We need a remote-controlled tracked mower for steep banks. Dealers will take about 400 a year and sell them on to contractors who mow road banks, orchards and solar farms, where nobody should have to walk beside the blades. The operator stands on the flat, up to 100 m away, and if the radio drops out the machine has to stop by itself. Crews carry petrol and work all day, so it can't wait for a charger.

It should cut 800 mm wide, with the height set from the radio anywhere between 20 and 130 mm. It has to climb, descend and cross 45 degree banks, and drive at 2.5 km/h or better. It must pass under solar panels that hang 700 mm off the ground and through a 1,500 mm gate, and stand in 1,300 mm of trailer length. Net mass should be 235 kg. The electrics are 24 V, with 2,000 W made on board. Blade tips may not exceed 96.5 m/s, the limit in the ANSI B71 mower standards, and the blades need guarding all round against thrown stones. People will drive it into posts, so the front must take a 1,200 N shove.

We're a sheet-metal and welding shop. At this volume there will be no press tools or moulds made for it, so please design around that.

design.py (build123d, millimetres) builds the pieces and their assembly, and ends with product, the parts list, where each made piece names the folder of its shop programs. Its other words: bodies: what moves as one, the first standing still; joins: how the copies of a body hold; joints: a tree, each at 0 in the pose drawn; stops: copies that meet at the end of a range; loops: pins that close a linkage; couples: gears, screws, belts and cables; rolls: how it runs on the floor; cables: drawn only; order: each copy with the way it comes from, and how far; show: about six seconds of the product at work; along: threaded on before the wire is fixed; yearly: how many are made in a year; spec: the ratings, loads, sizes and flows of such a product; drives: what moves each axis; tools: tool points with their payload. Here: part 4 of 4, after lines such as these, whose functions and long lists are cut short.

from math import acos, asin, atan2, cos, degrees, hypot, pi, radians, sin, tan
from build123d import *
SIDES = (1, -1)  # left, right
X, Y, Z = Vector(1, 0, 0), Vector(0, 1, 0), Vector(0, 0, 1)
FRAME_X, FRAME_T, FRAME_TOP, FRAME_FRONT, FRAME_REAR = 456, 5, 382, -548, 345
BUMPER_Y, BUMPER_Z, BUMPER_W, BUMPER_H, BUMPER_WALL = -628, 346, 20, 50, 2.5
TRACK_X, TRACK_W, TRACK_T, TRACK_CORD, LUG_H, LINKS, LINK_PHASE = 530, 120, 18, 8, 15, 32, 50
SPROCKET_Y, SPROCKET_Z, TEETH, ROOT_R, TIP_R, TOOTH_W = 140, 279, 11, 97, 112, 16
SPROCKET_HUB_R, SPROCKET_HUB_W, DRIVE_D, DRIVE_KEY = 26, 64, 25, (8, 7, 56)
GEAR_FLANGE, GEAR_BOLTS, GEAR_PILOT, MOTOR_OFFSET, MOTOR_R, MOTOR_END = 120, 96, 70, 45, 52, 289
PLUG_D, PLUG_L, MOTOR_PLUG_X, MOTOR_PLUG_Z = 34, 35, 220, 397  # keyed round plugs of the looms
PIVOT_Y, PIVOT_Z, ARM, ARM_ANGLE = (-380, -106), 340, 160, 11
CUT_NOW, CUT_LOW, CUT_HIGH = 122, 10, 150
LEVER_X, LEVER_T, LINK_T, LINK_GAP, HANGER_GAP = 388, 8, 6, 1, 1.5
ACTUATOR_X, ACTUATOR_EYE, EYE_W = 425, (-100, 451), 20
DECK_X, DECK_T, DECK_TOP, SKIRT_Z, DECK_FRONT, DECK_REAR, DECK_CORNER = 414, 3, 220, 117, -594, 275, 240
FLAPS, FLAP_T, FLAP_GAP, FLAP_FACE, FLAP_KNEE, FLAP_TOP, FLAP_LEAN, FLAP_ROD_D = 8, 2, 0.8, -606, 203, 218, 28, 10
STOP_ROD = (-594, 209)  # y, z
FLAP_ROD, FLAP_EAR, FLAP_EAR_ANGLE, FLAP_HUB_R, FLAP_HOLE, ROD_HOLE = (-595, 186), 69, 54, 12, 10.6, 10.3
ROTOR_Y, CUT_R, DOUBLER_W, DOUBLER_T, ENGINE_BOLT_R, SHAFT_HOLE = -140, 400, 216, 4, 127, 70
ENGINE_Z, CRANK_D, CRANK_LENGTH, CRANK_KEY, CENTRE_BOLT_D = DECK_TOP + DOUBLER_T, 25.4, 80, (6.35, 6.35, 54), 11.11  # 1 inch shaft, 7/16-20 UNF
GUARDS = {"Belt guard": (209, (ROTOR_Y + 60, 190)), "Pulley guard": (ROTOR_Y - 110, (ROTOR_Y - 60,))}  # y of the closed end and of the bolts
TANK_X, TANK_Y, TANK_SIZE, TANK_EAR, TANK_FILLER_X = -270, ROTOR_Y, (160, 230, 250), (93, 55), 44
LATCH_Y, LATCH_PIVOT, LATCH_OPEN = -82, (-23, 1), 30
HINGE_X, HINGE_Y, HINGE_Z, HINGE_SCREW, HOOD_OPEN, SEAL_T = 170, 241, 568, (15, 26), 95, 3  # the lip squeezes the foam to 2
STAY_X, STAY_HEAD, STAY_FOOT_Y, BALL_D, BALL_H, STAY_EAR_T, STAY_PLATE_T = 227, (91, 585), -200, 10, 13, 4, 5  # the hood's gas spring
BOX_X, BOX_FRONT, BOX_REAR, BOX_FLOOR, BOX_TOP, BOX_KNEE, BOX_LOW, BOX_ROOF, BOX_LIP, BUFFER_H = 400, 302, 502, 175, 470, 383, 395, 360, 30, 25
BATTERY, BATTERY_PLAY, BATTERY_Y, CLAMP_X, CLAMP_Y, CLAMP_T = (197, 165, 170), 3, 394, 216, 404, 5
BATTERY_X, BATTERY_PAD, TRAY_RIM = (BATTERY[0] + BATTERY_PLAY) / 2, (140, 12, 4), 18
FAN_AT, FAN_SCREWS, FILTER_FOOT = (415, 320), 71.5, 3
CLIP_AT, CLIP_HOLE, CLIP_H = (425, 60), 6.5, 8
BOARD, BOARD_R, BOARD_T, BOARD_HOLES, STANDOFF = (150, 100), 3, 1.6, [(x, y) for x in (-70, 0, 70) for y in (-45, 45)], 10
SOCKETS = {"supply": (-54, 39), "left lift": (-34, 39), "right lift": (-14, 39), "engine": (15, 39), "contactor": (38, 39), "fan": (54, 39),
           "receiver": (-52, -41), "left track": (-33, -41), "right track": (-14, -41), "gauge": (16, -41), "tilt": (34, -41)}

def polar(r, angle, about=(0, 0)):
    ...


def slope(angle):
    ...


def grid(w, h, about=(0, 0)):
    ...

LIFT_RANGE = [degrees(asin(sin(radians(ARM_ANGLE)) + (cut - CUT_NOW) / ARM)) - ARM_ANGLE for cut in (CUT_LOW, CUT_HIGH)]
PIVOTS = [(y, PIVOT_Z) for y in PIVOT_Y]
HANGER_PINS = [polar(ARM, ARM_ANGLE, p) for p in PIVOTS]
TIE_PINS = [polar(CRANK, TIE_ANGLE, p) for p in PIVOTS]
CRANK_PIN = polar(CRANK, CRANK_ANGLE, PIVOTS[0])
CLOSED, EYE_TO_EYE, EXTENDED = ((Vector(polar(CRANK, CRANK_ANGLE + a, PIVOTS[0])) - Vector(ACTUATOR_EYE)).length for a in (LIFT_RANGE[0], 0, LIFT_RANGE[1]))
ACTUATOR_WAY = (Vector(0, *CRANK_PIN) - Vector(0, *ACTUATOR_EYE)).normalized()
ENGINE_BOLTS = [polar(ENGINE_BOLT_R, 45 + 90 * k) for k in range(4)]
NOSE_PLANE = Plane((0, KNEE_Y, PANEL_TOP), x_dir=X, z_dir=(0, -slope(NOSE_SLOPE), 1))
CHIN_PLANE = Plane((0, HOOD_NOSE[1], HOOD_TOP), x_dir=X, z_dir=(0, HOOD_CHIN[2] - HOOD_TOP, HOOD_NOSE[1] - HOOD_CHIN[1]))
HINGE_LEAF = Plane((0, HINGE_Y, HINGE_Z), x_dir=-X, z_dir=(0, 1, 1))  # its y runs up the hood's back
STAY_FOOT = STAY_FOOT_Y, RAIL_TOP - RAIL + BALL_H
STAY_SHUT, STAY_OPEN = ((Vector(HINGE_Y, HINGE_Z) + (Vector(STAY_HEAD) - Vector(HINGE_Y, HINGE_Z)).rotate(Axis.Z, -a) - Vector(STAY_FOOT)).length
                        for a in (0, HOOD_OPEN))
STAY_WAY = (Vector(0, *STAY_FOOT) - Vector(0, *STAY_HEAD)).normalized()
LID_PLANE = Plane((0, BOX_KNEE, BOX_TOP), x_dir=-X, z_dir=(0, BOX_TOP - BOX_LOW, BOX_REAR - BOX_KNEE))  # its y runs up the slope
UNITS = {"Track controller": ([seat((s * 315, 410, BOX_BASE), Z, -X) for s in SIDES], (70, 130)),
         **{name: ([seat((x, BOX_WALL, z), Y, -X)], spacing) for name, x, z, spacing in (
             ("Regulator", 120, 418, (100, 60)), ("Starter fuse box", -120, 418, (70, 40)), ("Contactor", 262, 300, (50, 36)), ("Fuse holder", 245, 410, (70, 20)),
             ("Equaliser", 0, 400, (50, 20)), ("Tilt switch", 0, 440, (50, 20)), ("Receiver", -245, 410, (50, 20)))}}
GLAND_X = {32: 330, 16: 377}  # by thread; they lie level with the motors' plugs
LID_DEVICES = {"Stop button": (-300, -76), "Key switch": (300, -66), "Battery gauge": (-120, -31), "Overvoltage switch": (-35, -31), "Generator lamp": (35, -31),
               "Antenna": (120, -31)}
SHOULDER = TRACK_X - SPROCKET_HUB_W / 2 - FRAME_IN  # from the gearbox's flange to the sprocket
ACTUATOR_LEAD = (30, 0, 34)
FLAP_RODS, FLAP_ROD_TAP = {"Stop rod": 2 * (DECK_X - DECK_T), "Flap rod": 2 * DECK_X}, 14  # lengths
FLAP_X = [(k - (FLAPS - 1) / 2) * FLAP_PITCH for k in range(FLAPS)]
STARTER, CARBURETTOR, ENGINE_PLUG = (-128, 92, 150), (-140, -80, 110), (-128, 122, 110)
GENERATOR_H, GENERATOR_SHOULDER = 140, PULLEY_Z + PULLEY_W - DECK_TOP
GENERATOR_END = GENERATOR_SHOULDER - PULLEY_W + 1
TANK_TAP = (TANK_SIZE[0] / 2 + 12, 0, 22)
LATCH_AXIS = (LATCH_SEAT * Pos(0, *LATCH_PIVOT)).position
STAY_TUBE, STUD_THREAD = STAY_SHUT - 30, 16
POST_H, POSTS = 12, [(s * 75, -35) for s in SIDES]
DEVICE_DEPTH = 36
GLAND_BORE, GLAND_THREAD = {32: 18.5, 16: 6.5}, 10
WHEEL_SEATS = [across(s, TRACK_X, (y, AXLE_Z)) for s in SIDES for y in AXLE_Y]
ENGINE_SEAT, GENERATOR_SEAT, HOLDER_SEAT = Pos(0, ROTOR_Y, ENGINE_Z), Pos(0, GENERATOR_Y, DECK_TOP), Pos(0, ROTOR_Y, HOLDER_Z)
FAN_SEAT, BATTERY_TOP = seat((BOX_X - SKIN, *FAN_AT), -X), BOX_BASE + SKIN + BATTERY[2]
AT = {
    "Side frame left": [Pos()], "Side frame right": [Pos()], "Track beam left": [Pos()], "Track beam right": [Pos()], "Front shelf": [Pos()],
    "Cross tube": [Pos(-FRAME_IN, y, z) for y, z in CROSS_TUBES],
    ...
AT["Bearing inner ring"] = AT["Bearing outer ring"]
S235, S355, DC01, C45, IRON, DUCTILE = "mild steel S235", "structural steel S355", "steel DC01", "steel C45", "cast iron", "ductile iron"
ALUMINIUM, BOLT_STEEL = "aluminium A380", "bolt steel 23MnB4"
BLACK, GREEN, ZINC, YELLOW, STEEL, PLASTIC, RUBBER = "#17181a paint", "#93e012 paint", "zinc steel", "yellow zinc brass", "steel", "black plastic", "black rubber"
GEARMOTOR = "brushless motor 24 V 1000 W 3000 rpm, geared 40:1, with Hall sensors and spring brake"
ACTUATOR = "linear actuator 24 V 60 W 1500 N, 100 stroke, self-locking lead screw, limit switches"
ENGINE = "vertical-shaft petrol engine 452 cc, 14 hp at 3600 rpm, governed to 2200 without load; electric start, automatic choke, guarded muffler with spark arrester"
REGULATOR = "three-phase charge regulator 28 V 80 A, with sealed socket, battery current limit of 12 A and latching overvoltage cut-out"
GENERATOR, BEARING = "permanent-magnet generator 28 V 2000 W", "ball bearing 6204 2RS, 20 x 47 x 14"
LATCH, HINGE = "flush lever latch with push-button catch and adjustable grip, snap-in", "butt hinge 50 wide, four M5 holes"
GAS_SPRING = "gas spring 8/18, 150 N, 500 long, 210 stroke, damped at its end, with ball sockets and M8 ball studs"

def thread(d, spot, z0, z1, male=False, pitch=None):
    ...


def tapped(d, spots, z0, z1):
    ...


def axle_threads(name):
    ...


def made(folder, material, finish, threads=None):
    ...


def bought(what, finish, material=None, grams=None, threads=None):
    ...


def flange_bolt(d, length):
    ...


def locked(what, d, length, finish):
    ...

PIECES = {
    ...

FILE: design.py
    "Front axle": made("front_axle", C45, YELLOW, axle_threads("Front axle")),
    "Axle": made("axle", C45, YELLOW, axle_threads("Axle")),
    "Axle washer": bought("ISO7089 M20", YELLOW),
    "Axle nut": bought("ISO4032 M20", YELLOW),
    "Back washer": bought("heavy washer DIN 7349 21 x 44 x 8", YELLOW, S235),
    "Inner axle nut": bought("ISO4032 M20", YELLOW),
    "Axle lock nut": bought("ISO4035 M20", YELLOW),
    "Tension block": made("tension_block", S235, BLACK),
    "Inner tension block": made("inner_tension_block", S235, BLACK),
    "Tension rod": bought("ROD M10x100", "blackened steel"),
    "Tension nut": bought("ISO4032 M10", YELLOW),
    "Gearmotor": bought(GEARMOTOR, "dark grey paint", ALUMINIUM, 7600, tapped(10, grid(GEAR_BOLTS, GEAR_BOLTS), 0, -20)),
    "Gearmotor output": bought(GEARMOTOR, STEEL, C45, 1400, tapped(10, [(0, 0)], SHOULDER + SPROCKET_HUB_W - 2, SHOULDER + SPROCKET_HUB_W - 26)),
    "Motor plug": bought(GEARMOTOR, PLASTIC, "PA6-GF30", 90),
    "Gearmotor bolt": flange_bolt(10, 20),
    "Sprocket": made("sprocket", DUCTILE, BLACK),
    "Sprocket key": bought("parallel key DIN 6885 A 8 x 7 x 56", STEEL, C45),
    "End washer": made("end_washer", S235, ZINC),
    "Sprocket bolt": flange_bolt(10, 25),
    "Front lever": made("front_lever", S235, BLACK),
    "Rear lever": made("rear_lever", S235, BLACK),
    "Crossbar": made("crossbar", S235, BLACK),
    "Lever hub": made("lever_hub", S235, BLACK),
    "Lever bush": bought("wrapped plain bush 22 x 25 x 30, PTFE lined", "bronze", "phosphor bronze", 25),
    "Pivot stub": made("pivot_stub", C45, ZINC),
    "Pivot bolt": bought("ISO4017 M16x90", YELLOW),
    "Pivot washer": bought("ISO7089 M16", ZINC),
    "Pivot nut": bought("ISO4035 M16", YELLOW),
    "Tie rod": made("tie_rod", S235, BLACK),
    "Hanger pin": made("hanger_pin", C45, ZINC),
    "Link pin": made("link_pin", C45, ZINC),
    "Actuator pin": made("actuator_pin", C45, ZINC),
    "Crank pin": made("crank_pin", C45, ZINC),
    "Crank boss": made("crank_boss", S235, BLACK),
    "Hanger clip": bought("DIN6799 12", "blackened steel"),
    "Pin clip": bought("DIN6799 9", "blackened steel"),
    "Actuator": bought(ACTUATOR, "aluminium", ALUMINIUM, 950),
    "Actuator rod": bought(ACTUATOR, "stainless steel", "stainless steel 304", 200),
    "Deck": made("deck", S235, BLACK),
    "Doubler": made("doubler", S235, BLACK),
    "Hanger": made("hanger", S235, BLACK),
    "Deck tube": made("deck_tube", S235, BLACK),
    "Nose tube": made("nose_tube", S235, BLACK),
    "Stop rod": made("stop_rod", S235, ZINC),
    "Rod gusset": made("rod_gusset", S235, BLACK),
    "Flap rod": made("flap_rod", S235, ZINC),
    "Flap": made("flap", DC01, BLACK),
    "Flap screw": locked("button head screw with collar ISO 7380-2", 6, 12, "blackened steel"),
    "Stop screw": locked("button head screw ISO 7380", 6, 12, "blackened steel"),
    "Rear flap": made("rear_flap", "rubber NR", RUBBER),
    "Clamp strip": made("clamp_strip", S235, BLACK),
    "Strip bolt": flange_bolt(6, 20),
    "Strip nut": bought("ISO7040 M6", ZINC),
    "Engine": bought(ENGINE, "aluminium", ALUMINIUM, 20000, tapped(10, ENGINE_BOLTS, 0, 28)),
    "Engine shroud": bought(ENGINE, PLASTIC, "PA6-GF30", 2000),
    "Crankshaft": bought(ENGINE, STEEL, C45, 8000, [thread(CENTRE_BOLT_D, (0, 0), -CRANK_LENGTH, 38 - CRANK_LENGTH, pitch=1.27)]),
    "Engine bolt": flange_bolt(10, 30),
    "Crank key": bought("parallel key 1/4 x 1/4 inch x 54", STEEL, C45),
    "Engine pulley": made("engine_pulley", S235, ZINC),
    "Blade hub": made("blade_hub", C45, ZINC),
    "Blade holder": made("blade_holder", S355, ZINC),
    "Holder bolt": flange_bolt(10, 20),
    "Centre bolt": bought("hexagon flange bolt 7/16-20 UNF x 1 1/2, grade 8, with locking patch", YELLOW, BOLT_STEEL,
                          threads=[thread(CENTRE_BOLT_D, (0, 0), 0, -38, True, 1.27)]),
    "Blade": made("blade", "alloy steel 42CrMo4", "blackened steel"),
    "Blade bush": made("blade_bush", C45, "blackened steel"),
    "Blade bolt": bought("hexagon bolt ISO 4017 M12 x 35, 10.9", ZINC, BOLT_STEEL, threads=[thread(12, (0, 0), 0, -35, True)]),
    "Blade nut": bought("all-metal flange lock nut DIN 6927 M12, class 10", ZINC, BOLT_STEEL, threads=tapped(12, [(0, 0)], 0, 12)),
    "Generator": bought(GENERATOR, "aluminium", ALUMINIUM, 3200),
    "Generator rotor": bought(GENERATOR, STEEL, C45, 1500, tapped(8, [(0, 0)], GENERATOR_END, GENERATOR_END + 22)),
    "Generator pulley": made("generator_pulley", S235, ZINC),
    "Generator key": bought("parallel key DIN 6885 A 6 x 6 x 18", STEEL, C45),
    "Pulley washer": bought("heavy washer DIN 6340 8.4 x 23 x 4, hardened", ZINC, C45),
    "Pulley bolt": locked("hexagon bolt ISO 4017", 8, 20, ZINC),
    "Generator bolt": bought("cup square bolt DIN 603 M10 x 35, 8.8", ZINC, BOLT_STEEL, threads=[thread(10, (0, 0), -9, -35, True)]),
    "Generator washer": bought("ISO7089 M10", ZINC),
    "Generator nut": bought("ISO7040 M10", ZINC),
    "Belt": bought("cogged V-belt AX 34, 13 x 8", RUBBER, "rubber CR", 95),
    "Belt guard": made("belt_guard", DC01, BLACK),
    "Pulley guard": made("pulley_guard", DC01, BLACK),
    "Guard bolt": flange_bolt(6, 12),
    "Guard nut": bought("CLINCH M6", ZINC),
    "Fuel tank": bought("petrol tank 7 litres and 1 of air space, with roll-over valve in its sealed cap, tap and sleeved feet", PLASTIC, "HDPE", 950),
    "Tank bolt": flange_bolt(8, 25),
    "Tank nut": bought("ISO7040 M8", ZINC),
    "Rail": made("rail", S235, GREEN),
    "Rail slope": made("rail_slope", S235, GREEN),
    "Rail foot": made("rail_foot", S235, GREEN),
    "Hoop leg": made("hoop_leg", S235, GREEN),
    "Hoop shoulder": made("hoop_shoulder", S235, GREEN),
    "Hoop bar": made("hoop_bar", S235, GREEN),
    "Foot plate": made("foot_plate", S235, GREEN),
    "Tab": made("tab", S235, GREEN),
    "Slope tab": made("slope_tab", S235, GREEN),
    "Corner tab": made("corner_tab", S235, GREEN),
    "Stay plate": made("stay_plate", S235, GREEN),
    "Hinge plate": made("hinge_plate", S235, GREEN),
    "Foot bolt": flange_bolt(8, 20),
    "Foot nut": bought("ISO7040 M8", ZINC),
    "Top panel": made("top_panel", DC01, BLACK),
    "Side cover left": made("side_cover", DC01, BLACK),
    "Side cover right": made("side_cover_right", DC01, BLACK),
    "Hood": made("hood", DC01, BLACK),
    "Cover bolt": flange_bolt(8, 12),
    "Long mesh": made("long_mesh", DC01, BLACK),
    "Side mesh": made("side_mesh", DC01, BLACK),
    "Chin mesh": made("chin_mesh", DC01, BLACK),
    "Nose mesh": made("nose_mesh", DC01, BLACK),
    "Name plate": made("name_plate", "aluminium 5052-H32", BLACK),
    "Hood seal": made("hood_seal", "foam", RUBBER),
    "Handle": bought("bridge handle, 117 between screws", PLASTIC, "PA6-GF30", 55),
    "Handle screw": bought("ISO4762 M6x35", ZINC),
    "Handle nut": bought("ISO7040 M6", ZINC),
    "Latch": bought(LATCH, PLASTIC, "PA6-GF30", 22),
    "Latch lever": bought(LATCH, PLASTIC, "zinc", 55),
    "Hinge": bought(HINGE, BLACK, "stainless steel 304", 80),
    "Hinge leaf": bought(HINGE, BLACK, "stainless steel 304", 50),
    "Hinge screw": bought("ISO7380 M5x12", ZINC),
    "Hinge nut": bought("ISO7040 M5", ZINC),
    "Stay ear": made("stay_ear", S235, BLACK),
    "Gas spring": bought(GAS_SPRING, BLACK, S235, 150),
    "Gas spring rod": bought(GAS_SPRING, "chrome", C45, 105),
    "Ball stud": bought(GAS_SPRING, ZINC, C45, 15, [thread(8, (0, 0), 0, -STUD_THREAD, True)]),
    "Stud nut": bought("ISO7040 M8", ZINC),
    "Box": made("box", DC01, BLACK),
    "Box end": made("box_end", DC01, BLACK),
    "Box lid": made("box_lid", DC01, BLACK),
    "Battery tray": made("battery_tray", DC01, BLACK),
    "Floor doubler": made("floor_doubler", S235, BLACK),
    "Lid seal": made("lid_seal", "foam", RUBBER),
    "Edge seal": bought("U-section edge seal of 4 mm closed-cell EPDM foam for 1.5 mm sheet, 350 long, self-adhesive", RUBBER, "foam", 20),
    "Clinch nut": bought("CLINCH M6", ZINC),
    "Lid screw": locked("button head screw ISO 7380", 6, 12, ZINC),
    "Buffer": bought("rubber buffer 30 x 25, two M8 studs", RUBBER, "rubber NR", 50,
                     [thread(8, (0, 0), 0, -16, True), thread(8, (0, 0), BUFFER_H, BUFFER_H + 16, True)]),
    "Buffer nut": bought("ISO7040 M8", ZINC),
    "Battery": bought("sealed lead battery 12 V 40 Ah, 197 x 165 x 170", "dark grey plastic", "ABS", 12000),
    "Battery pad": made("battery_pad", "foam", RUBBER),
    "Battery clamp": made("battery_clamp", S235, BLACK),
    "Clamp rod": bought("ROD M8x200", ZINC),
    "Clamp nut": bought("ISO7040 M8", ZINC),
    "Track controller": bought("brushless motor controller 24 V 100 A peak, Hall input, brake output", "aluminium", ALUMINIUM, 700),
    "Regulator": bought(REGULATOR, "aluminium", ALUMINIUM, 700),
    "Contactor": bought("contactor 24 V 200 A", PLASTIC, "PBT-GF30 V0", 350),
    "Fuse holder": bought("fuse holder with a 200 A bolt-on fuse, a current shunt and a 10 A blade fuse", PLASTIC, "PBT-GF30 V0", 130),
    "Starter fuse box": bought("fuse box 12 V with a 100 A bolt-on fuse, a 10 A blade fuse and a sealed socket", PLASTIC, "PBT-GF30 V0", 180),
    "Equaliser": bought("battery equaliser 2 x 12 V, 5 A", PLASTIC, "PBT-GF30 V0", 70),
    "Tilt switch": bought("two-axis tilt switch 5 to 30 V, damped, opens at 50 degrees", PLASTIC, "PBT-GF30 V0", 60),
    "Receiver": bought("radio receiver 2.4 GHz 5 V, S.BUS, with failsafe", PLASTIC, "ABS", 30),
    "Unit screw": locked("button head screw ISO 7380", 4, 8, ZINC),
    "Unit nut": bought("CLINCH M4", ZINC),
    "Control board": made("control_board", "FR4", "green plastic"),
    "Standoff": bought("STANDOFF M3x10", ZINC),
    "Board screw": bought("ISO7380 M3x6", ZINC),
    "Fan": bought("fan 80 x 25, 24 V 3 W", PLASTIC, "PBT-GF30 V0", 85),
    "Filter cover": bought("louvred cover with filter mat for an 80 mm fan, IP54", PLASTIC, "ABS V0", 60),
    "Fan screw": bought("ISO7380 M4x40", ZINC),
    "Filter screw": bought("ISO7380 M4x12", ZINC),
    "Fan nut": bought("ISO10511 M4", ZINC),
    "Cable clip": bought("push-in cable clip for a 6 mm lead and a 6.5 mm hole", PLASTIC, "PA6", 2),
    "Large gland": bought("cable gland M32 x 1.5", PLASTIC, "PA6", threads=[thread(32, (0, 0), 0, -GLAND_THREAD, True, 1.5)]),
    "Large gland nut": bought("gland lock nut M32 x 1.5", PLASTIC, "PA6", threads=[thread(32, (0, 0), 0, 6, pitch=1.5)]),
    "Small gland": bought("cable gland M16 x 1.5", PLASTIC, "PA6", threads=[thread(16, (0, 0), 0, -GLAND_THREAD, True, 1.5)]),
    "Small gland nut": bought("gland lock nut M16 x 1.5", PLASTIC, "PA6", threads=[thread(16, (0, 0), 0, 5, pitch=1.5)]),
    "Stop button": bought("emergency stop button 22 mm, 24 V 10 A, two break contacts", "red plastic", "PA6", 45, [thread(22, (0, 0), 0, -16, True, 1)]),
    "Key switch": bought("main key switch 22 mm, 24 V 10 A", "chrome", "PA6", 45, [thread(22, (0, 0), 0, -16, True, 1)]),
    "Battery gauge": bought("battery gauge 24 V, 22 mm stem", PLASTIC, "PA6", 45, [thread(22, (0, 0), 0, -16, True, 1)]),
    "Overvoltage switch": bought("overvoltage reset switch 22 mm, 24 V", "green plastic", "PA6", 45, [thread(22, (0, 0), 0, -16, True, 1)]),
    "Generator lamp": bought("generator fault lamp 22 mm, LED 24 V", "orange plastic", "PA6", 45, [thread(22, (0, 0), 0, -16, True, 1)]),
    "Antenna": bought("puck antenna 2.4 GHz, 22 mm stem", PLASTIC, "PA6", 45, [thread(22, (0, 0), 0, -16, True, 1)]),
    "Device gasket": bought("flat gasket 22 x 28 x 1 for panel devices", RUBBER, "rubber EPDM"),
    "Device nut": bought("panel nut M22 x 1", PLASTIC, "PA6", threads=[thread(22, (0, 0), 0, 6, pitch=1)]),
}


def named(name, *numbers):
    return [f"{name}-{k}" for k in numbers or range(1, len(AT[name]) + 1)]


def every(*names):
    return [copy for name in names for copy in named(name)]


def place_of(copy):
    name, _, number = copy.rpartition("-")
    return AT[name][int(number) - 1]


def pairs(these, those, how):
    return [[a, b, how] for a, b in zip(these, those * len(these) if len(those) == 1 else those)]


def twice(names):
    return [name for name in names for _ in SIDES]


def put(these, way=None, travel=30):
    """One step for each copy; without a way, it comes in along its own axis."""
    return [{"put": [copy], "from": list(way or Plane(place_of(copy)).z_dir), "travel": travel} for copy in these]


def put_back(these, travel=30):
    """From the other end of its axis."""
    return [step for copy in these for step in put([copy], -Plane(place_of(copy)).z_dir, travel)]


def clip_on(these):
    return [step for copy in these for step in put([copy], -Plane(place_of(copy)).x_dir, 20)]


def unit(parts, way, travel):
    return [{"put": parts, "from": list(way), "travel": travel}]


def group(name, first, steps, way, travel):
    """Built aside on its first pieces, then put in."""
    return [{"group": name, "steps": [{"put": first}, *steps]}, {"put": [f"@{name}"], "from": list(way), "travel": travel}]


HAND = {1: "left", -1: "right"}
WHEELS = [f"{HAND[s]} {which} wheel" for s in SIDES for which in ("front", "middle", "rear")]
FRAMES, BEAMS, COVERS = ([f"{name} {HAND[s]}-1" for s in SIDES] for name in ("Side frame", "Track beam", "Side cover"))
SIDE = list(enumerate(SIDES, 1))  # copy number and side

BODIES = {
    "frame": every("Side frame left"),
    **{name: named("Wheel", k) + named("Bearing outer ring", 2 * k - 1, 2 * k) + named("Circlip", 2 * k - 1, 2 * k) + named("Wheel seal", 2 * k - 1, 2 * k)
       for k, name in enumerate(WHEELS, 1)},
    **{f"{HAND[s]} sprocket": [f"{name}-{k}" for name in ("Gearmotor output", "Sprocket", "Sprocket key", "End washer", "Sprocket bolt")] for k, s in SIDE},
    "front levers": every("Front lever", "Crossbar", "Crank pin", "Crank boss") + named("Pin clip", 7, 8) + named("Lever hub", 1, 2) + named("Lever bush", 1, 2),
    **{f"{HAND[s]} rear lever": named("Rear lever", k) + named("Lever hub", k + 2) + named("Lever bush", k + 2) for k, s in SIDE},
    **{f"{HAND[s]} tie rod": named("Tie rod", k) + named("Link pin", 2 * k - 1, 2 * k) + named("Pin clip", 2 * k - 1, 2 * k) for k, s in SIDE},
    **{f"{HAND[s]} actuator": named("Actuator", k) for k, s in SIDE},
    **{f"{HAND[s]} rod": named("Actuator rod", k) for k, s in SIDE},
    "deck": every("Deck", "Doubler", "Hanger", "Deck tube", "Nose tube", "Hanger pin", "Hanger clip", "Stop rod", "Rod gusset", "Flap rod", "Flap screw", "Stop screw",
                  "Rear flap", "Clamp strip", "Strip bolt", "Strip nut", "Engine", "Engine shroud", "Engine bolt", "Generator", "Generator bolt", "Generator washer",
                  "Generator nut", "Belt", "Belt guard", "Pulley guard", "Guard bolt", "Guard nut", "Fuel tank", "Tank bolt", "Tank nut"),
    "rotor": every("Crankshaft", "Crank key", "Engine pulley", "Blade hub", "Blade holder", "Holder bolt", "Centre bolt", "Blade bush", "Blade bolt",
                   "Blade nut") + named("End washer", 3),
    **{f"blade {k}": named("Blade", k) for k, _ in SIDE},
    "generator rotor": every("Generator rotor", "Generator key", "Generator pulley", "Pulley washer", "Pulley bolt"),
    **{f"flap {k}": named("Flap", k) for k in range(1, FLAPS + 1)},
    "hood": every("Hood", "Long mesh", "Side mesh", "Chin mesh", "Name plate", "Handle", "Handle screw", "Handle nut", "Latch", "Hinge leaf",
                  "Stay ear") + ["Ball stud-1", "Stud nut-1"] + named("Hinge screw", 5, 6, 7, 8) + every("Hinge nut"),
    "latch": every("Latch lever"), "gas spring": every("Gas spring"), "gas spring rod": every("Gas spring rod"),
}

JOINS = [
    # MIG welds of chassis, levers, deck, green frame and box
    *(join for frame in FRAMES for join in pairs(every("Cross tube", "Front shelf"), [frame], "weld")), ["Cross tube-1", "Front shelf-1", "weld"],
    *pairs(BEAMS, FRAMES, "weld"), *pairs(every("Bumper arm"), FRAMES, "weld"), *pairs(every("Bumper arm"), every("Front shelf"), "weld"),
    *pairs(every("Bumper plate"), every("Bumper arm"), "weld"), *pairs(every("Box bearer"), ["Cross tube-2"], "weld"),
    *pairs(every("Side tube"), FRAMES, "weld"), *pairs(every("Side tube"), ["Cross tube-2"], "weld"), *pairs(every("Hinge plate"), every("Hoop bar"), "weld"),
    *pairs(every("Actuator lug"), twice(FRAMES), "weld"), *pairs(every("Tension lug"), [FRAMES[0], BEAMS[0], FRAMES[1], BEAMS[1]], "weld"),
    *pairs(every("Lever hub"), every("Front lever", "Rear lever"), "weld"), *pairs(every("Front lever"), every("Crossbar"), "weld"),
    *pairs(every("Crank boss"), every("Front lever"), "weld"), ["Stay plate-1", "Rail-1", "weld"], ["Stay ear-1", "Hood-1", "weld"],
    *pairs(every("Doubler", "Hanger", "Deck tube", "Nose tube", "Rod gusset"), every("Deck"), "weld"), *pairs(every("Rod gusset"), every("Nose tube"), "weld"),
    *(join for other in every("Hanger", "Doubler") for join in pairs(every("Deck tube"), [other], "weld")),
    *pairs(every("Hoop shoulder", "Rail"), every("Hoop bar"), "weld"), *pairs(every("Hoop leg"), every("Hoop shoulder"), "weld"),
    *pairs(every("Rail slope"), every("Rail"), "weld"), *pairs(every("Rail foot"), every("Rail slope"), "weld"),
    *pairs(every("Foot plate"), ["Rail foot-1", "Hoop leg-1", "Rail foot-2", "Hoop leg-2"], "weld"),
    *pairs(every("Tab"), ["Hoop bar-1"] * 3 + every("Rail", "Rail foot") + ["Hoop shoulder-1", "Hoop leg-1", "Hoop shoulder-2", "Hoop leg-2"], "weld"),
    *pairs(every("Slope tab", "Corner tab"), every("Rail", "Rail foot"), "weld"), *pairs(every("Box end", "Battery tray", "Floor doubler"), every("Box"), "weld"),
    # spot welds of the mesh
    *pairs(every("Long mesh", "Side mesh", "Chin mesh"), every("Hood"), "weld"), *pairs(every("Nose mesh"), every("Top panel"), "weld"),
    *pairs(every("Bearing outer ring"), twice(every("Wheel")), "press"), *pairs(every("Circlip"), twice(every("Wheel")), "snap"),
    *pairs(every("Wheel seal"), twice(every("Wheel")), "press"), *pairs(every("Cable clip"), FRAMES, "snap"),
    *pairs(every("Lever bush"), every("Lever hub"), "press"), *pairs(every("Bumper plug"), every("Bumper"), "press"),
    # Self-clinching: the sheet flows into their knurls
    *pairs(every("Clinch nut", "Unit nut", "Standoff"), every("Box"), "press"), *pairs(every("Guard nut"), every("Deck"), "press"),
    ["Latch-1", "Hood-1", "snap"], ["Name plate-1", "Hood-1", "glue"], *pairs(every("Hood seal"), every("Top panel"), "glue"),
    *pairs(every("Lid seal"), every("Box"), "glue"), *pairs(every("Edge seal"), every("Box end"), "glue"),
    *pairs(every("Battery pad"), every("Battery tray"), "glue"),
]


def hinge(name, carrier, moves, at, axis=X, **more):
    return {"name": name, "type": "hinge", "on": carrier, "moves": moves, "at": list(at), "axis": list(axis), **more}


STROKE = [CLOSED - EYE_TO_EYE, EXTENDED - EYE_TO_EYE]
JOINTS = [
    *(hinge(f"{HAND[s]} track", "frame", f"{HAND[s]} sprocket", (s * TRACK_X, SPROCKET_Y, SPROCKET_Z)) for s in SIDES),
    *(hinge(name, "frame", name, place.position) for name, place in zip(WHEELS, WHEEL_SEATS)),
    *(hinge(f"{HAND[s]} actuator", "frame", f"{HAND[s]} actuator", (s * ACTUATOR_X, *ACTUATOR_EYE)) for s in SIDES),
    *({"name": f"{HAND[s]} lift", "type": "slide", "on": f"{HAND[s]} actuator", "moves": f"{HAND[s]} rod", "at": [s * ACTUATOR_X, *CRANK_PIN],
       "axis": list(ACTUATOR_WAY), "range": STROKE} for s in SIDES),
    hinge("front levers", "frame", "front levers", (LEVER_X, *PIVOTS[0])),
    *(hinge(f"{HAND[s]} rear lever", "frame", f"{HAND[s]} rear lever", (s * LEVER_X, *PIVOTS[1])) for s in SIDES),
    *(hinge(f"{HAND[s]} tie rod", "front levers", f"{HAND[s]} tie rod", (s * LEVER_X, *TIE_PINS[0])) for s in SIDES),
    hinge("deck", "front levers", "deck", (LEVER_X, *HANGER_PINS[0])),
    hinge("rotor", "deck", "rotor", ENGINE_SEAT.position, -Z),  # clockwise from above
    hinge("generator", "deck", "generator rotor", GENERATOR_SEAT.position, -Z),
    *(hinge(f"blade {k}", "rotor", f"blade {k}", place.position, Z, slack=True) for k, place in enumerate(AT["Blade"], 1)),
    *(hinge(f"flap {k}", "deck", f"flap {k}", place.position, slack=True) for k, place in enumerate(AT["Flap"], 1)),
    hinge("hood", "frame", "hood", (HINGE_X, HINGE_Y, HINGE_Z), -X, range=[0, HOOD_OPEN], after={"latch": LATCH_OPEN},
          holds_by=["Gas spring-1", "Gas spring rod-1"]),
    # The gas spring's ends are balls that swing in one plane
    hinge("gas spring", "hood", "gas spring", (STAY_X, *STAY_HEAD)),
    {"name": "stay", "type": "slide", "on": "gas spring", "moves": "gas spring rod", "at": [STAY_X, *STAY_FOOT], "axis": list(STAY_WAY),
     "range": [0, STAY_OPEN - STAY_SHUT], "after": {"latch": LATCH_OPEN}, "holds_by": ["Gas spring-1", "Gas spring rod-1"]},
    hinge("latch", "hood", "latch", LATCH_AXIS, range=[0, LATCH_OPEN], holds_by=["Latch-1", "Latch lever-1"]),
]


def wheel_steps(k):
    """A wheel is built aside, lifted into its fork and given its axle at once; the axle's nuts draw the fork's play shut."""
    out, inner, outer, side, front = Plane(WHEEL_SEATS[k - 1]).z_dir, 2 * k - 1, 2 * k, 1 + (k > 3), k % 3 == 1
    steps = put(named("Circlip", inner), -out, 30) + put(named("Bearing spacer", k), out, 40) + put(named("Circlip", outer), out, 30)
    for n, way in ((inner, -out), (outer, out)):
        steps += unit([f"Bearing outer ring-{n}", f"Bearing inner ring-{n}"], way, 25) + put(named("Wheel seal", n), way, 12)
    steps = group(WHEELS[k - 1], named("Wheel", k), steps + put_back(named("Inner spacer", k) + named("Outer spacer", k)), -Z, 140)
    blocks = put(named("Tension block", side) + named("Inner tension block", side), -Z, 60) if front else []
    return steps + blocks + put(named("Front axle", side) if front else named("Axle", k - side), travel=215)


def out_of_box(these, lift=35):
    """Over the rear lip, under the roof."""
    return [{"put": [copy], "path": [[0, 0, lift], [0, 240, 0]]} for copy in these]


def lever_steps(*numbers):
    return [step for k in numbers for step in put(named("Lever bush", k), travel=35) + put(named("Pivot stub", k), travel=35)]


CHASSIS_STEPS = [
    {"put": [FRAMES[0]]}, *put(every("Cross tube"), -X, 60), *put(every("Front shelf"), -Y, 120), *put([FRAMES[1]], -X, 70), *put([BEAMS[0]], X),
    *put([BEAMS[1]], -X),
    *(step for k, s in SIDE for step in put(named("Side tube", k), -s * X, 60)),
    *put(every("Bumper arm", "Bumper plate"), -Y), *put(every("Box bearer"), Y), *put(every("Actuator lug"), Z),
    *(step for copy in every("Tension lug") for step in put([copy], Plane(place_of(copy)).x_dir))]
RUNNING_GEAR_STEPS = [
    *(step for k in range(1, 7) for step in wheel_steps(k)),
    *put(every("Axle washer", "Back washer", "Inner axle nut", "Axle lock nut", "Axle nut")),
    *put(named("Tension nut", 1, 3, 5, 7), -Z, 40), *put(every("Tension rod"), travel=80), *put(named("Tension nut", 2, 4, 6, 8), travel=50),
    *(step for k, s in SIDE for step in unit([f"Gearmotor-{k}", f"Gearmotor output-{k}", f"Motor plug-{k}"], -s * X, 115)),
    *put(every("Gearmotor bolt")),
    *(step for copy in every("Sprocket key") for step in put([copy], Plane(place_of(copy)).x_dir, 10)),
    *put(every("Sprocket"), travel=90), *put(named("End washer", 1, 2) + every("Sprocket bolt")),
    # The endless track is levered on over the beam with its tensioner slack
    *({"put": [track], "in_place": "wound"} for track in every("Track"))]
LEVER_STEPS = [
    {"group": "front levers", "steps": [{"put": ["Crossbar-1"]}, *put(["Front lever-1"], X), *put(["Front lever-2"], -X),
                                        *put(named("Lever hub", 1, 2) + every("Crank boss")), *lever_steps(1, 2)]},
    {"put": ["@front levers"], "path": [[0, 0, -100], [0, -26, 0], [0, 0, -320]]},  # past the side tubes' ends
    *(step for k, s in SIDE for step in group(f"{HAND[s]} rear lever", named("Rear lever", k), put(named("Lever hub", k + 2)) + lever_steps(k + 2), -s * X, 70)),
    *put(every("Pivot washer")), *put(every("Pivot bolt"), travel=95), *put(every("Pivot nut"), travel=20)]

DECK_STEPS = [
    *put(every("Hanger", "Deck tube", "Doubler"), Z, 40), *put(every("Nose tube", "Rod gusset"), -Z, 110), *put(every("Guard nut"), travel=8),
    *put(every("Stop rod"), (0, *polar(1, 161))), *put(every("Flap"), -Y, 80), *put(every("Flap rod"), X, FLAP_RODS["Flap rod"] + 5),
    *put(every("Stop screw", "Flap screw", "Rear flap", "Clamp strip", "Strip bolt", "Strip nut")),
    *unit(every("Engine", "Engine shroud", "Crankshaft"), Z, 120), *put(every("Engine bolt")),
    *unit(every("Generator", "Generator rotor"), Z, 40), *put(every("Generator bolt", "Generator washer", "Generator nut"), travel=40),
    *put(every("Crank key", "Generator key"), X, 10), *put(every("Engine pulley", "Generator pulley"), -Z, 80), *put(every("Pulley washer", "Pulley bolt")),
    {"put": ["Belt-1"], "in_place": "wound"},  # endless: slipped on with the generator slid forward
    *put(every("Blade hub"), -Z, 60),
    *group("rotor", ["Blade holder-1"], [*put(every("Blade"), -Z), *put(every("Blade bush", "Blade bolt", "Blade nut"), travel=40)], -Z, 60),
    *put(every("Holder bolt") + named("End washer", 3) + every("Centre bolt"), travel=45),
    *({"put": every(guard), "path": [[0, way * 52, 0], [0, 0, -110]]} for guard, way in zip(GUARDS, SIDES)), *put(every("Guard bolt"), travel=15),
    *put(every("Fuel tank", "Tank bolt", "Tank nut"))]
LIFT_STEPS = [
    *put_back(every("Hanger pin"), 24), *clip_on(every("Hanger clip")), *put(every("Tie rod"), Z), *put_back(every("Link pin"), 24),
    *clip_on(named("Pin clip", 1, 2, 3, 4)),
    *(step for k, s in SIDE for step in [{"put": [f"Actuator-{k}", f"Actuator rod-{k}"], "from": [0, 0, 1], "travel": 90}]),
    *put_back(every("Actuator pin", "Crank pin"), 60), *clip_on(named("Pin clip", 5, 6, 7, 8))]
BOX_STEPS = [
    *put(["Box end-1"], X), *put(["Box end-2"], -X), *out_of_box(every("Battery tray", "Floor doubler")), *put(every("Clinch nut", "Unit nut"), travel=8),
    *put_back(every("Standoff"), 12),
    *put(every("Large gland", "Small gland", "Large gland nut", "Small gland nut"), travel=14),
    *put(every("Fan", "Filter cover"), travel=12), *put(every("Fan screw", "Filter screw"), travel=45), *put(every("Fan nut"), travel=12),
    *put(every(*list(UNITS)[1:], "Control board", "Board screw"), travel=40), *out_of_box(every("Track controller")),
    *out_of_box(every("Unit screw")[:8], 75), *put(every("Unit screw")[8:], travel=50), *put(every("Lid seal")), *put(every("Edge seal"), LID_PLANE.z_dir, 20),
    *put(every("Clamp rod"), -Z, 205), *put(named("Clamp nut", 1, 2), travel=18)]
GREEN_STEPS = [
    *put(["Hoop shoulder-1"], X), *put(["Hoop shoulder-2"], -X), *put(every("Hoop leg"), -Z), *put(every("Rail", "Rail slope"), -Y),
    *put(every("Rail foot", "Stay plate"), -Z), *put(every("Hinge plate"), -Y),
    *(step for copy in every("Foot plate", "Tab", "Slope tab", "Corner tab") for step in put([copy], Plane(place_of(copy)).x_dir, 20))]
HOOD_STEPS = [
    *put(every("Long mesh", "Side mesh", "Chin mesh", "Stay ear"), -Z, 40),
    *unit(every("Gas spring", "Gas spring rod", "Ball stud"), -X, 30), {"put": ["Stud nut-1"], "path": [[12.5, 0, 0], [0, 0, -70]]},
    *put(every("Name plate", "Handle", "Handle screw", "Handle nut"), travel=36),
    {"put": every("Latch", "Latch lever"), "path": [list(CHIN_PLANE.z_dir * 16), list(CHIN_PLANE.y_dir * 30 + CHIN_PLANE.z_dir * 20), list(CHIN_PLANE.z_dir * 40)]},
    *(step for k, _ in SIDE for step in unit([f"Hinge-{k}", f"Hinge leaf-{k}"], HINGE_LEAF.z_dir, 20)),
    *put(named("Hinge screw", 5, 6, 7, 8) + every("Hinge nut"), travel=15)]
ORDER = [
    *CHASSIS_STEPS, *RUNNING_GEAR_STEPS, *LEVER_STEPS, *group("deck", ["Deck-1"], DECK_STEPS, -Z, 480), *LIFT_STEPS, *put(every("Cable clip"), travel=12),
    *put(every("Buffer") + named("Buffer nut", 1, 2, 3, 4), travel=20), *group("box", ["Box-1"], BOX_STEPS, Z, 150),
    *put(named("Buffer nut", 5, 6, 7, 8), travel=300),
    *put(every("Battery pad"), travel=20), *out_of_box(every("Battery"), 30), *put(every("Battery clamp")), *put(named("Clamp nut", 3, 4), travel=18),
    *group("lid", ["Box lid-1"], put(every("Device gasket", *LID_DEVICES, "Device nut"), travel=40), LID_PLANE.z_dir, 70), *put(every("Lid screw")),
    *group("green frame", ["Hoop bar-1"], GREEN_STEPS, Z, 200), *put(every("Foot bolt")), *put(named("Foot nut", 2, 4), travel=18),
    *({"put": [nut], "path": [[0, 0, -15], [0, 40, 0], [-80 * s, 0, 0], [0, 70, 0], [0, 0, 220]]} for nut, s in zip(named("Foot nut", 1, 3), SIDES)),
    *group("top", ["Top panel-1"], [*put(every("Nose mesh"), -Z), *put(every("Hood seal")), {"group": "hood", "steps": [{"put": ["Hood-1"]}, *HOOD_STEPS]},
                                    {"put": ["@hood"], "path": [list(NOSE_PLANE.y_dir * 12), [0, 0, 110]]}], Z, 200),
    *put(named("Hinge screw", 1, 2, 3, 4), travel=15),
    {"put": ["Stud nut-2"], "path": [[0, 0, -18], [280, 0, 0]]}, *put(COVERS, Z, 190), *put(every("Cover bolt")),
    *group("bumper", ["Bumper-1"], put(every("Bumper plug", "Bumper sleeve")), -Y, 80), *put(every("Bumper bolt"), travel=35)]


def port(copy, x, y, z):
    """A terminal on a piece, and the way that its lead leaves."""
    place = place_of(copy)
    return (place * Pos(x, y, z)).position, Plane(place).z_dir


def socket(name):
    return port("Control board-1", *SOCKETS[name], BOARD_T)


def behind(device, x=0):
    return port(f"{device}-1", x, 0, -DEVICE_DEPTH)[0], -LID_PLANE.z_dir


def run(d, start, corners, end, body="frame"):
    """Points of a lead that leaves and enters its terminals squarely and rounds each corner at 3.3 diameters."""
    r = 3.3 * d
    points = [Vector(start[0]), Vector(start[0]) + Vector(start[1]) * r * 1.25, *map(Vector, corners), Vector(end[0]) + Vector(end[1]) * r * 1.25, Vector(end[0])]
    ways = [(b - a).normalized() for a, b in zip(points, points[1:])]
    through = [(points[0], ways[0])]
    for p, a, b in zip(points[1:], ways, ways[1:]):
        back = r * slope(a.get_angle(b) / 2)
        through += [(p - a * back, a), (p + b * back, b)] if back > 1 else []
    return [[body, list(p), list(way)] for p, way in [*through, (points[-1], ways[-1])]]


def lead(d, colour, start, corners, end):
    return {"d": d, "finish": f"{colour} rubber", "through": run(d, start, corners, end)}


def one_bend(d, colour, post, stud):
    """A lead that rises from a battery's post and turns to the side of a stud on the wall."""
    end = stud[0] - stud[1] * 3
    way = Vector(post[0].X - end.X, post[0].Y - end.Y).normalized()
    return {"d": d, "finish": f"{colour} rubber", "through": [["frame", list(post[0]), [0, 0, 1]], ["frame", list(end + way * 5.5), list(-way)]]}


def gland(s, d):
    """The outer end of the way through a gland."""
    return Vector(s * GLAND_X[d], BOX_FRONT - 24, MOTOR_PLUG_Z), Y


def loom(d, outside, inside=()):
    """A sleeved lead through points (body, place, way) outside the box, and on to its terminal."""
    return {"d": d, "finish": "black rubber", "through": [*([body, list(p), list(Vector(way).normalized())] for body, p, way in outside), *inside]}


def plugged(name):
    """The last point of a loom that ends in a unit's wall socket."""
    return "frame", port(f"{name}-1", 0, 0, -PLUG_L)[0], Y


POST_TOP = BATTERY[2] + POST_H
PLUS, TAP, MINUS = port("Battery-1", *POSTS[0], POST_TOP), port("Battery-2", *POSTS[0], POST_TOP), port("Battery-2", *POSTS[1], POST_TOP)
FUSE_IN, FUSE_OUT, CONTROL_FUSE, SHUNT = (port("Fuse holder-1", *at) for at in ((28, 0, 28), (-28, 0, 28), (0, -5, 26), (0, 5, 26)))
CONTACTOR_IN, CONTACTOR_OUT, CONTACTOR_COIL = (port("Contactor-1", *at) for at in ((-12, 0, 58), (12, 0, 58), (0, 15, 54)))
START_PLUS, START_MINUS, ENGINE_FUSE, ENGINE_SIGNAL = (port("Starter fuse box-1", *at) for at in ((-24, -4, 34), (24, -4, 34), (0, -10, 32), (0, 10, 32)))
CHARGE_PLUS, CHARGE_MINUS, SENSE, LAMP, RESET = (port("Regulator-1", x, y, 44) for x, y in ((10, -27), (34, -27), (-16, 14), (0, 14), (16, 14)))
DRIVE_PLUS, DRIVE_MINUS, DRIVE_MOTOR, DRIVE_SIGNAL = ({s: port(f"Track controller-{k}", s * x, y, z) for k, s in SIDE}
                                                      for x, y, z in ((18, -60, 58), (-18, -60, 58), (-15, 25, 62), (0, 54, 58)))
ENGINE_LEAD, GENERATOR_LEAD = (ENGINE_SEAT * Pos(ENGINE_PLUG)).position + Y * PLUG_L, GENERATOR_SEAT.position + Z * (GENERATOR_H + PLUG_L)
LANE_Z, HEAVY_Z = 452, 372  # heights at which signal and battery leads cross the box

# Supply rails
#   24 V main (22 to 28.9 V), 100 A rated and 200 A peak: two 12 V 40 Ah batteries, 200 A fuse with shunt, 200 A contactor; all its leads are 35 mm2.
#   Generator and regulator feed it ahead of the contactor with up to 71 A. The regulator reads the shunt and lets no more than 12 A into the batteries;
#   above 30 V its cut-out drops the generator and lights the lamp, until the overvoltage switch resets it.
#   24 V control, 8 A: from the holder's 10 A blade fuse through stop button and key switch to the control board.
#   12 V start, 90 A for seconds: from the battery on minus through the starter box's 100 A fuse, 10 mm2; its 10 A fuse feeds the start relay.
#   The equaliser, on the two 10 A fuses, gives that battery back what starting takes.
#   5 V, 0.1 A: made on the board, for its controller and the receiver.
# Loads
#   Track motors, 50 A rated and 100 A peak, with Hall sensors and brakes: a track controller each, by a loom with three 10 mm2 phases;
#   speed and direction come from the board, which ramps starts and stops at 0.3 m/s2.
#   Lift actuators, 2.5 A each, with their limit switches: two relays on the board reverse them.   Fan and gauge: the board's 24 V.
#   Starter solenoid and ignition: a relay each on the board; with no power, the ignition is grounded.   Contactor coil: the board's driver.
#   Tilt switch: an input of the board; when it opens, the engine stops.
#   The stop button breaks the control rail: the contactor opens, the brakes close, the lift stands and the engine stops.
#   When the radio drops out, the board grounds the ignition and ramps the tracks to a stand before it opens the contactor.
#   Motors, actuators, generator and engine unplug without opening the box. Leads of several cores are drawn as one cable
CABLES = [
    {"d": 12, "finish": "red rubber", "through": [["frame", [s * (BATTERY_X - POSTS[0][0] - 8), BATTERY_Y + POSTS[0][1], BATTERY_TOP + 7], [-1, 0, 0]]
                                                  for s in SIDES]},
    one_bend(12, "red", PLUS, FUSE_IN), lead(12, "red", FUSE_OUT, [(273, 411, 410)], CONTACTOR_IN), lead(12, "red", CONTACTOR_OUT, [], DRIVE_PLUS[1]),
    lead(12, "red", CONTACTOR_OUT, [(250, 440, HEAVY_Z), (-297, 440, HEAVY_Z)], DRIVE_PLUS[-1]),
    lead(12, "black", MINUS, [(-262, 412, 400), (-333, 470, 350)], DRIVE_MINUS[-1]),
    lead(12, "black", MINUS, [(-100, 400, 400), (-30, 458, HEAVY_Z + 22), (333, 458, HEAVY_Z + 22)], DRIVE_MINUS[1]),
    lead(12, "red", CHARGE_PLUS, [], FUSE_OUT), lead(12, "black", CHARGE_MINUS, [(150, 425, HEAVY_Z), (333, 425, HEAVY_Z)], DRIVE_MINUS[1]),
    *(loom(18, [("frame", port(f"Motor plug-{k}", 16 + PLUG_L, 0, MOTOR_PLUG_Z - SPROCKET_Z - MOTOR_OFFSET)[0], s * X),
                ("frame", gland(s, 32)[0] - Y * 33, Y)],
           run(18, gland(s, 32), [(s * GLAND_X[32], DRIVE_MOTOR[s][0].Y, MOTOR_PLUG_Z)], DRIVE_MOTOR[s])) for k, s in SIDE),
    loom(16, [("deck", GENERATOR_LEAD, Z), ("deck", GENERATOR_LEAD + Vector(90, -25, 90), (1, 0.5, 0)), plugged("Regulator")]),
    loom(16, [*(("deck", ENGINE_LEAD + Vector(0, y, z), way) for y, z, way in ((0, 0, Y), (56, 56, Z), (120, 145, Y))), plugged("Starter fuse box")]),
    lead(7, "red", TAP, [], START_PLUS), one_bend(7, "black", MINUS, START_MINUS), lead(6, "black", ENGINE_SIGNAL, [(-160, 385, 436), (-308, 385, 420), (-315, 356, 372)], socket("engine")),
    *(loom(6, [(f"{HAND[s]} actuator", port(f"Actuator-{k}", *ACTUATOR_LEAD)[0], Z), ("frame", (s * CLIP_AT[0], -70, 505), (0, 1, -0.8)),
               *(("frame", (s * CLIP_AT[0], CLIP_AT[1] + y, FRAME_TOP + CLIP_H), Y) for y in (-10, 10))],
           run(6, gland(s, 16), [(s * GLAND_X[16], 345, MOTOR_PLUG_Z), *corners], socket(f"{HAND[s]} lift")))
      for (k, s), corners in zip(SIDE, ([(355, 370, LANE_Z), (-266, 370, LANE_Z)], [(-365, 345, 372), (-345, 368, 342), (-300, 368, 342)]))),
    lead(4, "red", CONTROL_FUSE, [(245, 372, 392), (290, 385, 385)], behind("Stop button", 5)),
    lead(4, "red", behind("Stop button", -5), [(285, 395, 395), (285, 362, LANE_Z), (-280, 362, LANE_Z), (-285, 395, 395)], behind("Key switch", -5)),
    lead(4, "red", behind("Key switch", 5), [], socket("supply")), lead(4, "black", MINUS, [(-215, 350, 380)], socket("supply")),
    lead(4, "black", socket("contactor"), [(-295, 355, 380), (-280, 355, LANE_Z - 7), (295, 355, LANE_Z - 7), (295, 370, 335)], CONTACTOR_COIL),
    lead(4, "black", socket("fan"), [(-354, 356, 380), (-350, 356, LANE_Z), (355, 356, LANE_Z), (386, 390, 420)], ((BOX_X - 14, FAN_AT[0] - 20, FAN_AT[1] + 40), Z)),
    lead(4, "grey", socket("receiver"), [(-232, 345, 330)], port("Receiver-1", -17, 0, 22)),
    lead(3, "black", port("Receiver-1", 20, 0, 24), [(-250, 345, 428), (-165, 362, 432), (-150, 384, 408)], behind("Antenna")),
    lead(5, "grey", socket("left track"), [(-255, 376, 300), (-240, 376, LANE_Z - 8), (305, 376, LANE_Z - 8), (305, 356, 340)], DRIVE_SIGNAL[1]),
    lead(5, "grey", socket("right track"), [], DRIVE_SIGNAL[-1]),
    lead(4, "grey", socket("gauge"), [(-275, 380, 320), (-215, 382, 366), (90, 382, 366)], behind("Battery gauge")),
    lead(4, "grey", socket("tilt"), [(-285, 345, 320), (-285, 345, 441), (-40, 347, 441)], port("Tilt switch-1", 0, 0, 26)),
    lead(4, "grey", RESET, [], behind("Overvoltage switch")), lead(4, "grey", LAMP, [(120, 378, 432), (0, 368, 440), (-20, 372, 405)], behind("Generator lamp")),
    lead(4, "grey", SENSE, [], SHUNT),
    lead(3, "red", port("Equaliser-1", -8, 0, 26), [(40, 352, 372), (200, 345, 372)], CONTROL_FUSE), lead(3, "red", port("Equaliser-1", 0, 0, 26), [], ENGINE_FUSE),
    lead(3, "black", port("Equaliser-1", 8, 0, 26), [(-120, 348, 380)], MINUS),
    {"d": 8, "finish": "black rubber", "through": run(8, ((TANK_X + TANK_TAP[0], TANK_Y + TANK_TAP[1], DECK_TOP + TANK_TAP[2]), X), [],
                                                      ((ENGINE_SEAT * Pos(*CARBURETTOR)).position, Y), "deck")},  # fuel hose to the carburettor's pump
]

product = {
    "name": "Remote-controlled tracked slope mower",
    "yearly": 400,
    "pieces": PIECES, "bodies": BODIES, "joins": JOINS, "joints": JOINTS, "order": ORDER,
    "loops": [{"between": between, "at": [s * x, *pin], "axis": [1, 0, 0]} for s in SIDES for between, x, pin in (
        ([f"{HAND[s]} rod", "front levers"], ACTUATOR_X, CRANK_PIN), ([f"{HAND[s]} tie rod", f"{HAND[s]} rear lever"], LEVER_X, TIE_PINS[1]),
        (["deck", f"{HAND[s]} rear lever"], LEVER_X, HANGER_PINS[1]))]
    + [{"between": ["gas spring rod", "frame"], "at": [STAY_X, *STAY_FOOT], "axis": [1, 0, 0]}],
    "stops": [*({"joint": f"{HAND[s]} lift", "at": end, "between": [f"Actuator rod-{k}", f"Actuator-{k}"]} for k, s in SIDE for end in STROKE),
              {"joint": "hood", "at": 0, "between": ["Hood-1", "Hood seal-1"]}, {"joint": "hood", "at": HOOD_OPEN, "between": ["Gas spring rod-1", "Gas spring-1"]},
              *({"joint": "latch", "at": end, "between": ["Latch lever-1", "Latch-1"]} for end in (0, LATCH_OPEN))],
    "couples": [{"follows": "generator", "drive": "rotor", "between": ["Generator pulley-1", "Engine pulley-1"], "belt": "Belt-1"},
                *({"follows": name, "drive": f"{name.split()[0]} track", "between": [f"Wheel-{k + 1}", f"Sprocket-{k // 3 + 1}"],
                   "belt": f"Track-{k // 3 + 1}"} for k, name in enumerate(WHEELS))],
    "rolls": {"along": [0, -1, 0], "wheels": [[name, f"Wheel-{k}"] for k, name in enumerate(WHEELS, 1)], "driven_by": "left rear wheel"},
    # Tracks: 1000 W at 3000 rpm is 3.2 N m at 50 A; 40:1 at 85% gives 108 N m and 75 rpm, 3 km/h; 100 A gives 216 N m. A 45 degree bank asks 106,
    # fuelled and with the tracks' drag.
    # Rotor: 2200 rpm is 92 m/s at the blades' tips. The lift's "brake" is its self-locking screw
    "drives": [*({"joint": f"{HAND[s]} track", "by": [f"Gearmotor-{k}", f"Gearmotor output-{k}"], "rated": 108, "peak": 216, "speed": 450, "brake": True}
                 for k, s in SIDE),
               *({"joint": f"{HAND[s]} lift", "by": [f"Actuator-{k}", f"Actuator rod-{k}"], "rated": 1500, "peak": 1500, "speed": 8, "brake": True}
                 for k, s in SIDE),
               {"joint": "rotor", "by": ["Engine-1", "Crankshaft-1"], "rated": 28, "peak": 30, "speed": 13200}],
    "tools": [{"on": "Blade holder-1", "at": [0, ROTOR_Y, CUT_NOW], "payload_kg": 0}],
    "cables": CABLES,
    "show": [{"move": {"left lift": -55, "rotor": 720}, "seconds": 2},
             {"move": {"left track": 300, "right track": 300, "rotor": 2160}, "seconds": 2.5, "steady": True},
             {"move": {"left lift": 0, "rotor": 2880}, "seconds": 1.5}],
    "spec": {"grams": 235000, "volts": 24, "watts": 2000,
             "work": [{"drive": "left lift", "by": "motor", "out": "front levers", "travel": int(LIFT_RANGE[1] - LIFT_RANGE[0]), "newtons": 800 * ARM,
                       "rated": 2 * 1500}],
             "loads": [{"on": "Bumper-1", "newtons": 1200, "way": [0, 1, 0], "at": [0, BUMPER_Y - BUMPER_W / 2, BUMPER_Z]},
                       *({"joint": f"{HAND[s]} track", "newton_metres": 216} for s in SIDES), {"joint": "hood", "newtons": 100},
                       {"on": "Stop rod-1", "newtons": 500, "way": [0, 1, 0], "at": [FLAP_X[-2], *STOP_ROD]},
                       {"on": "Flap rod-1", "newtons": 2060, "way": [0, 1, 0], "at": [0, *FLAP_ROD]}, {"joint": "rotor", "newton_metres": 30}]},
}
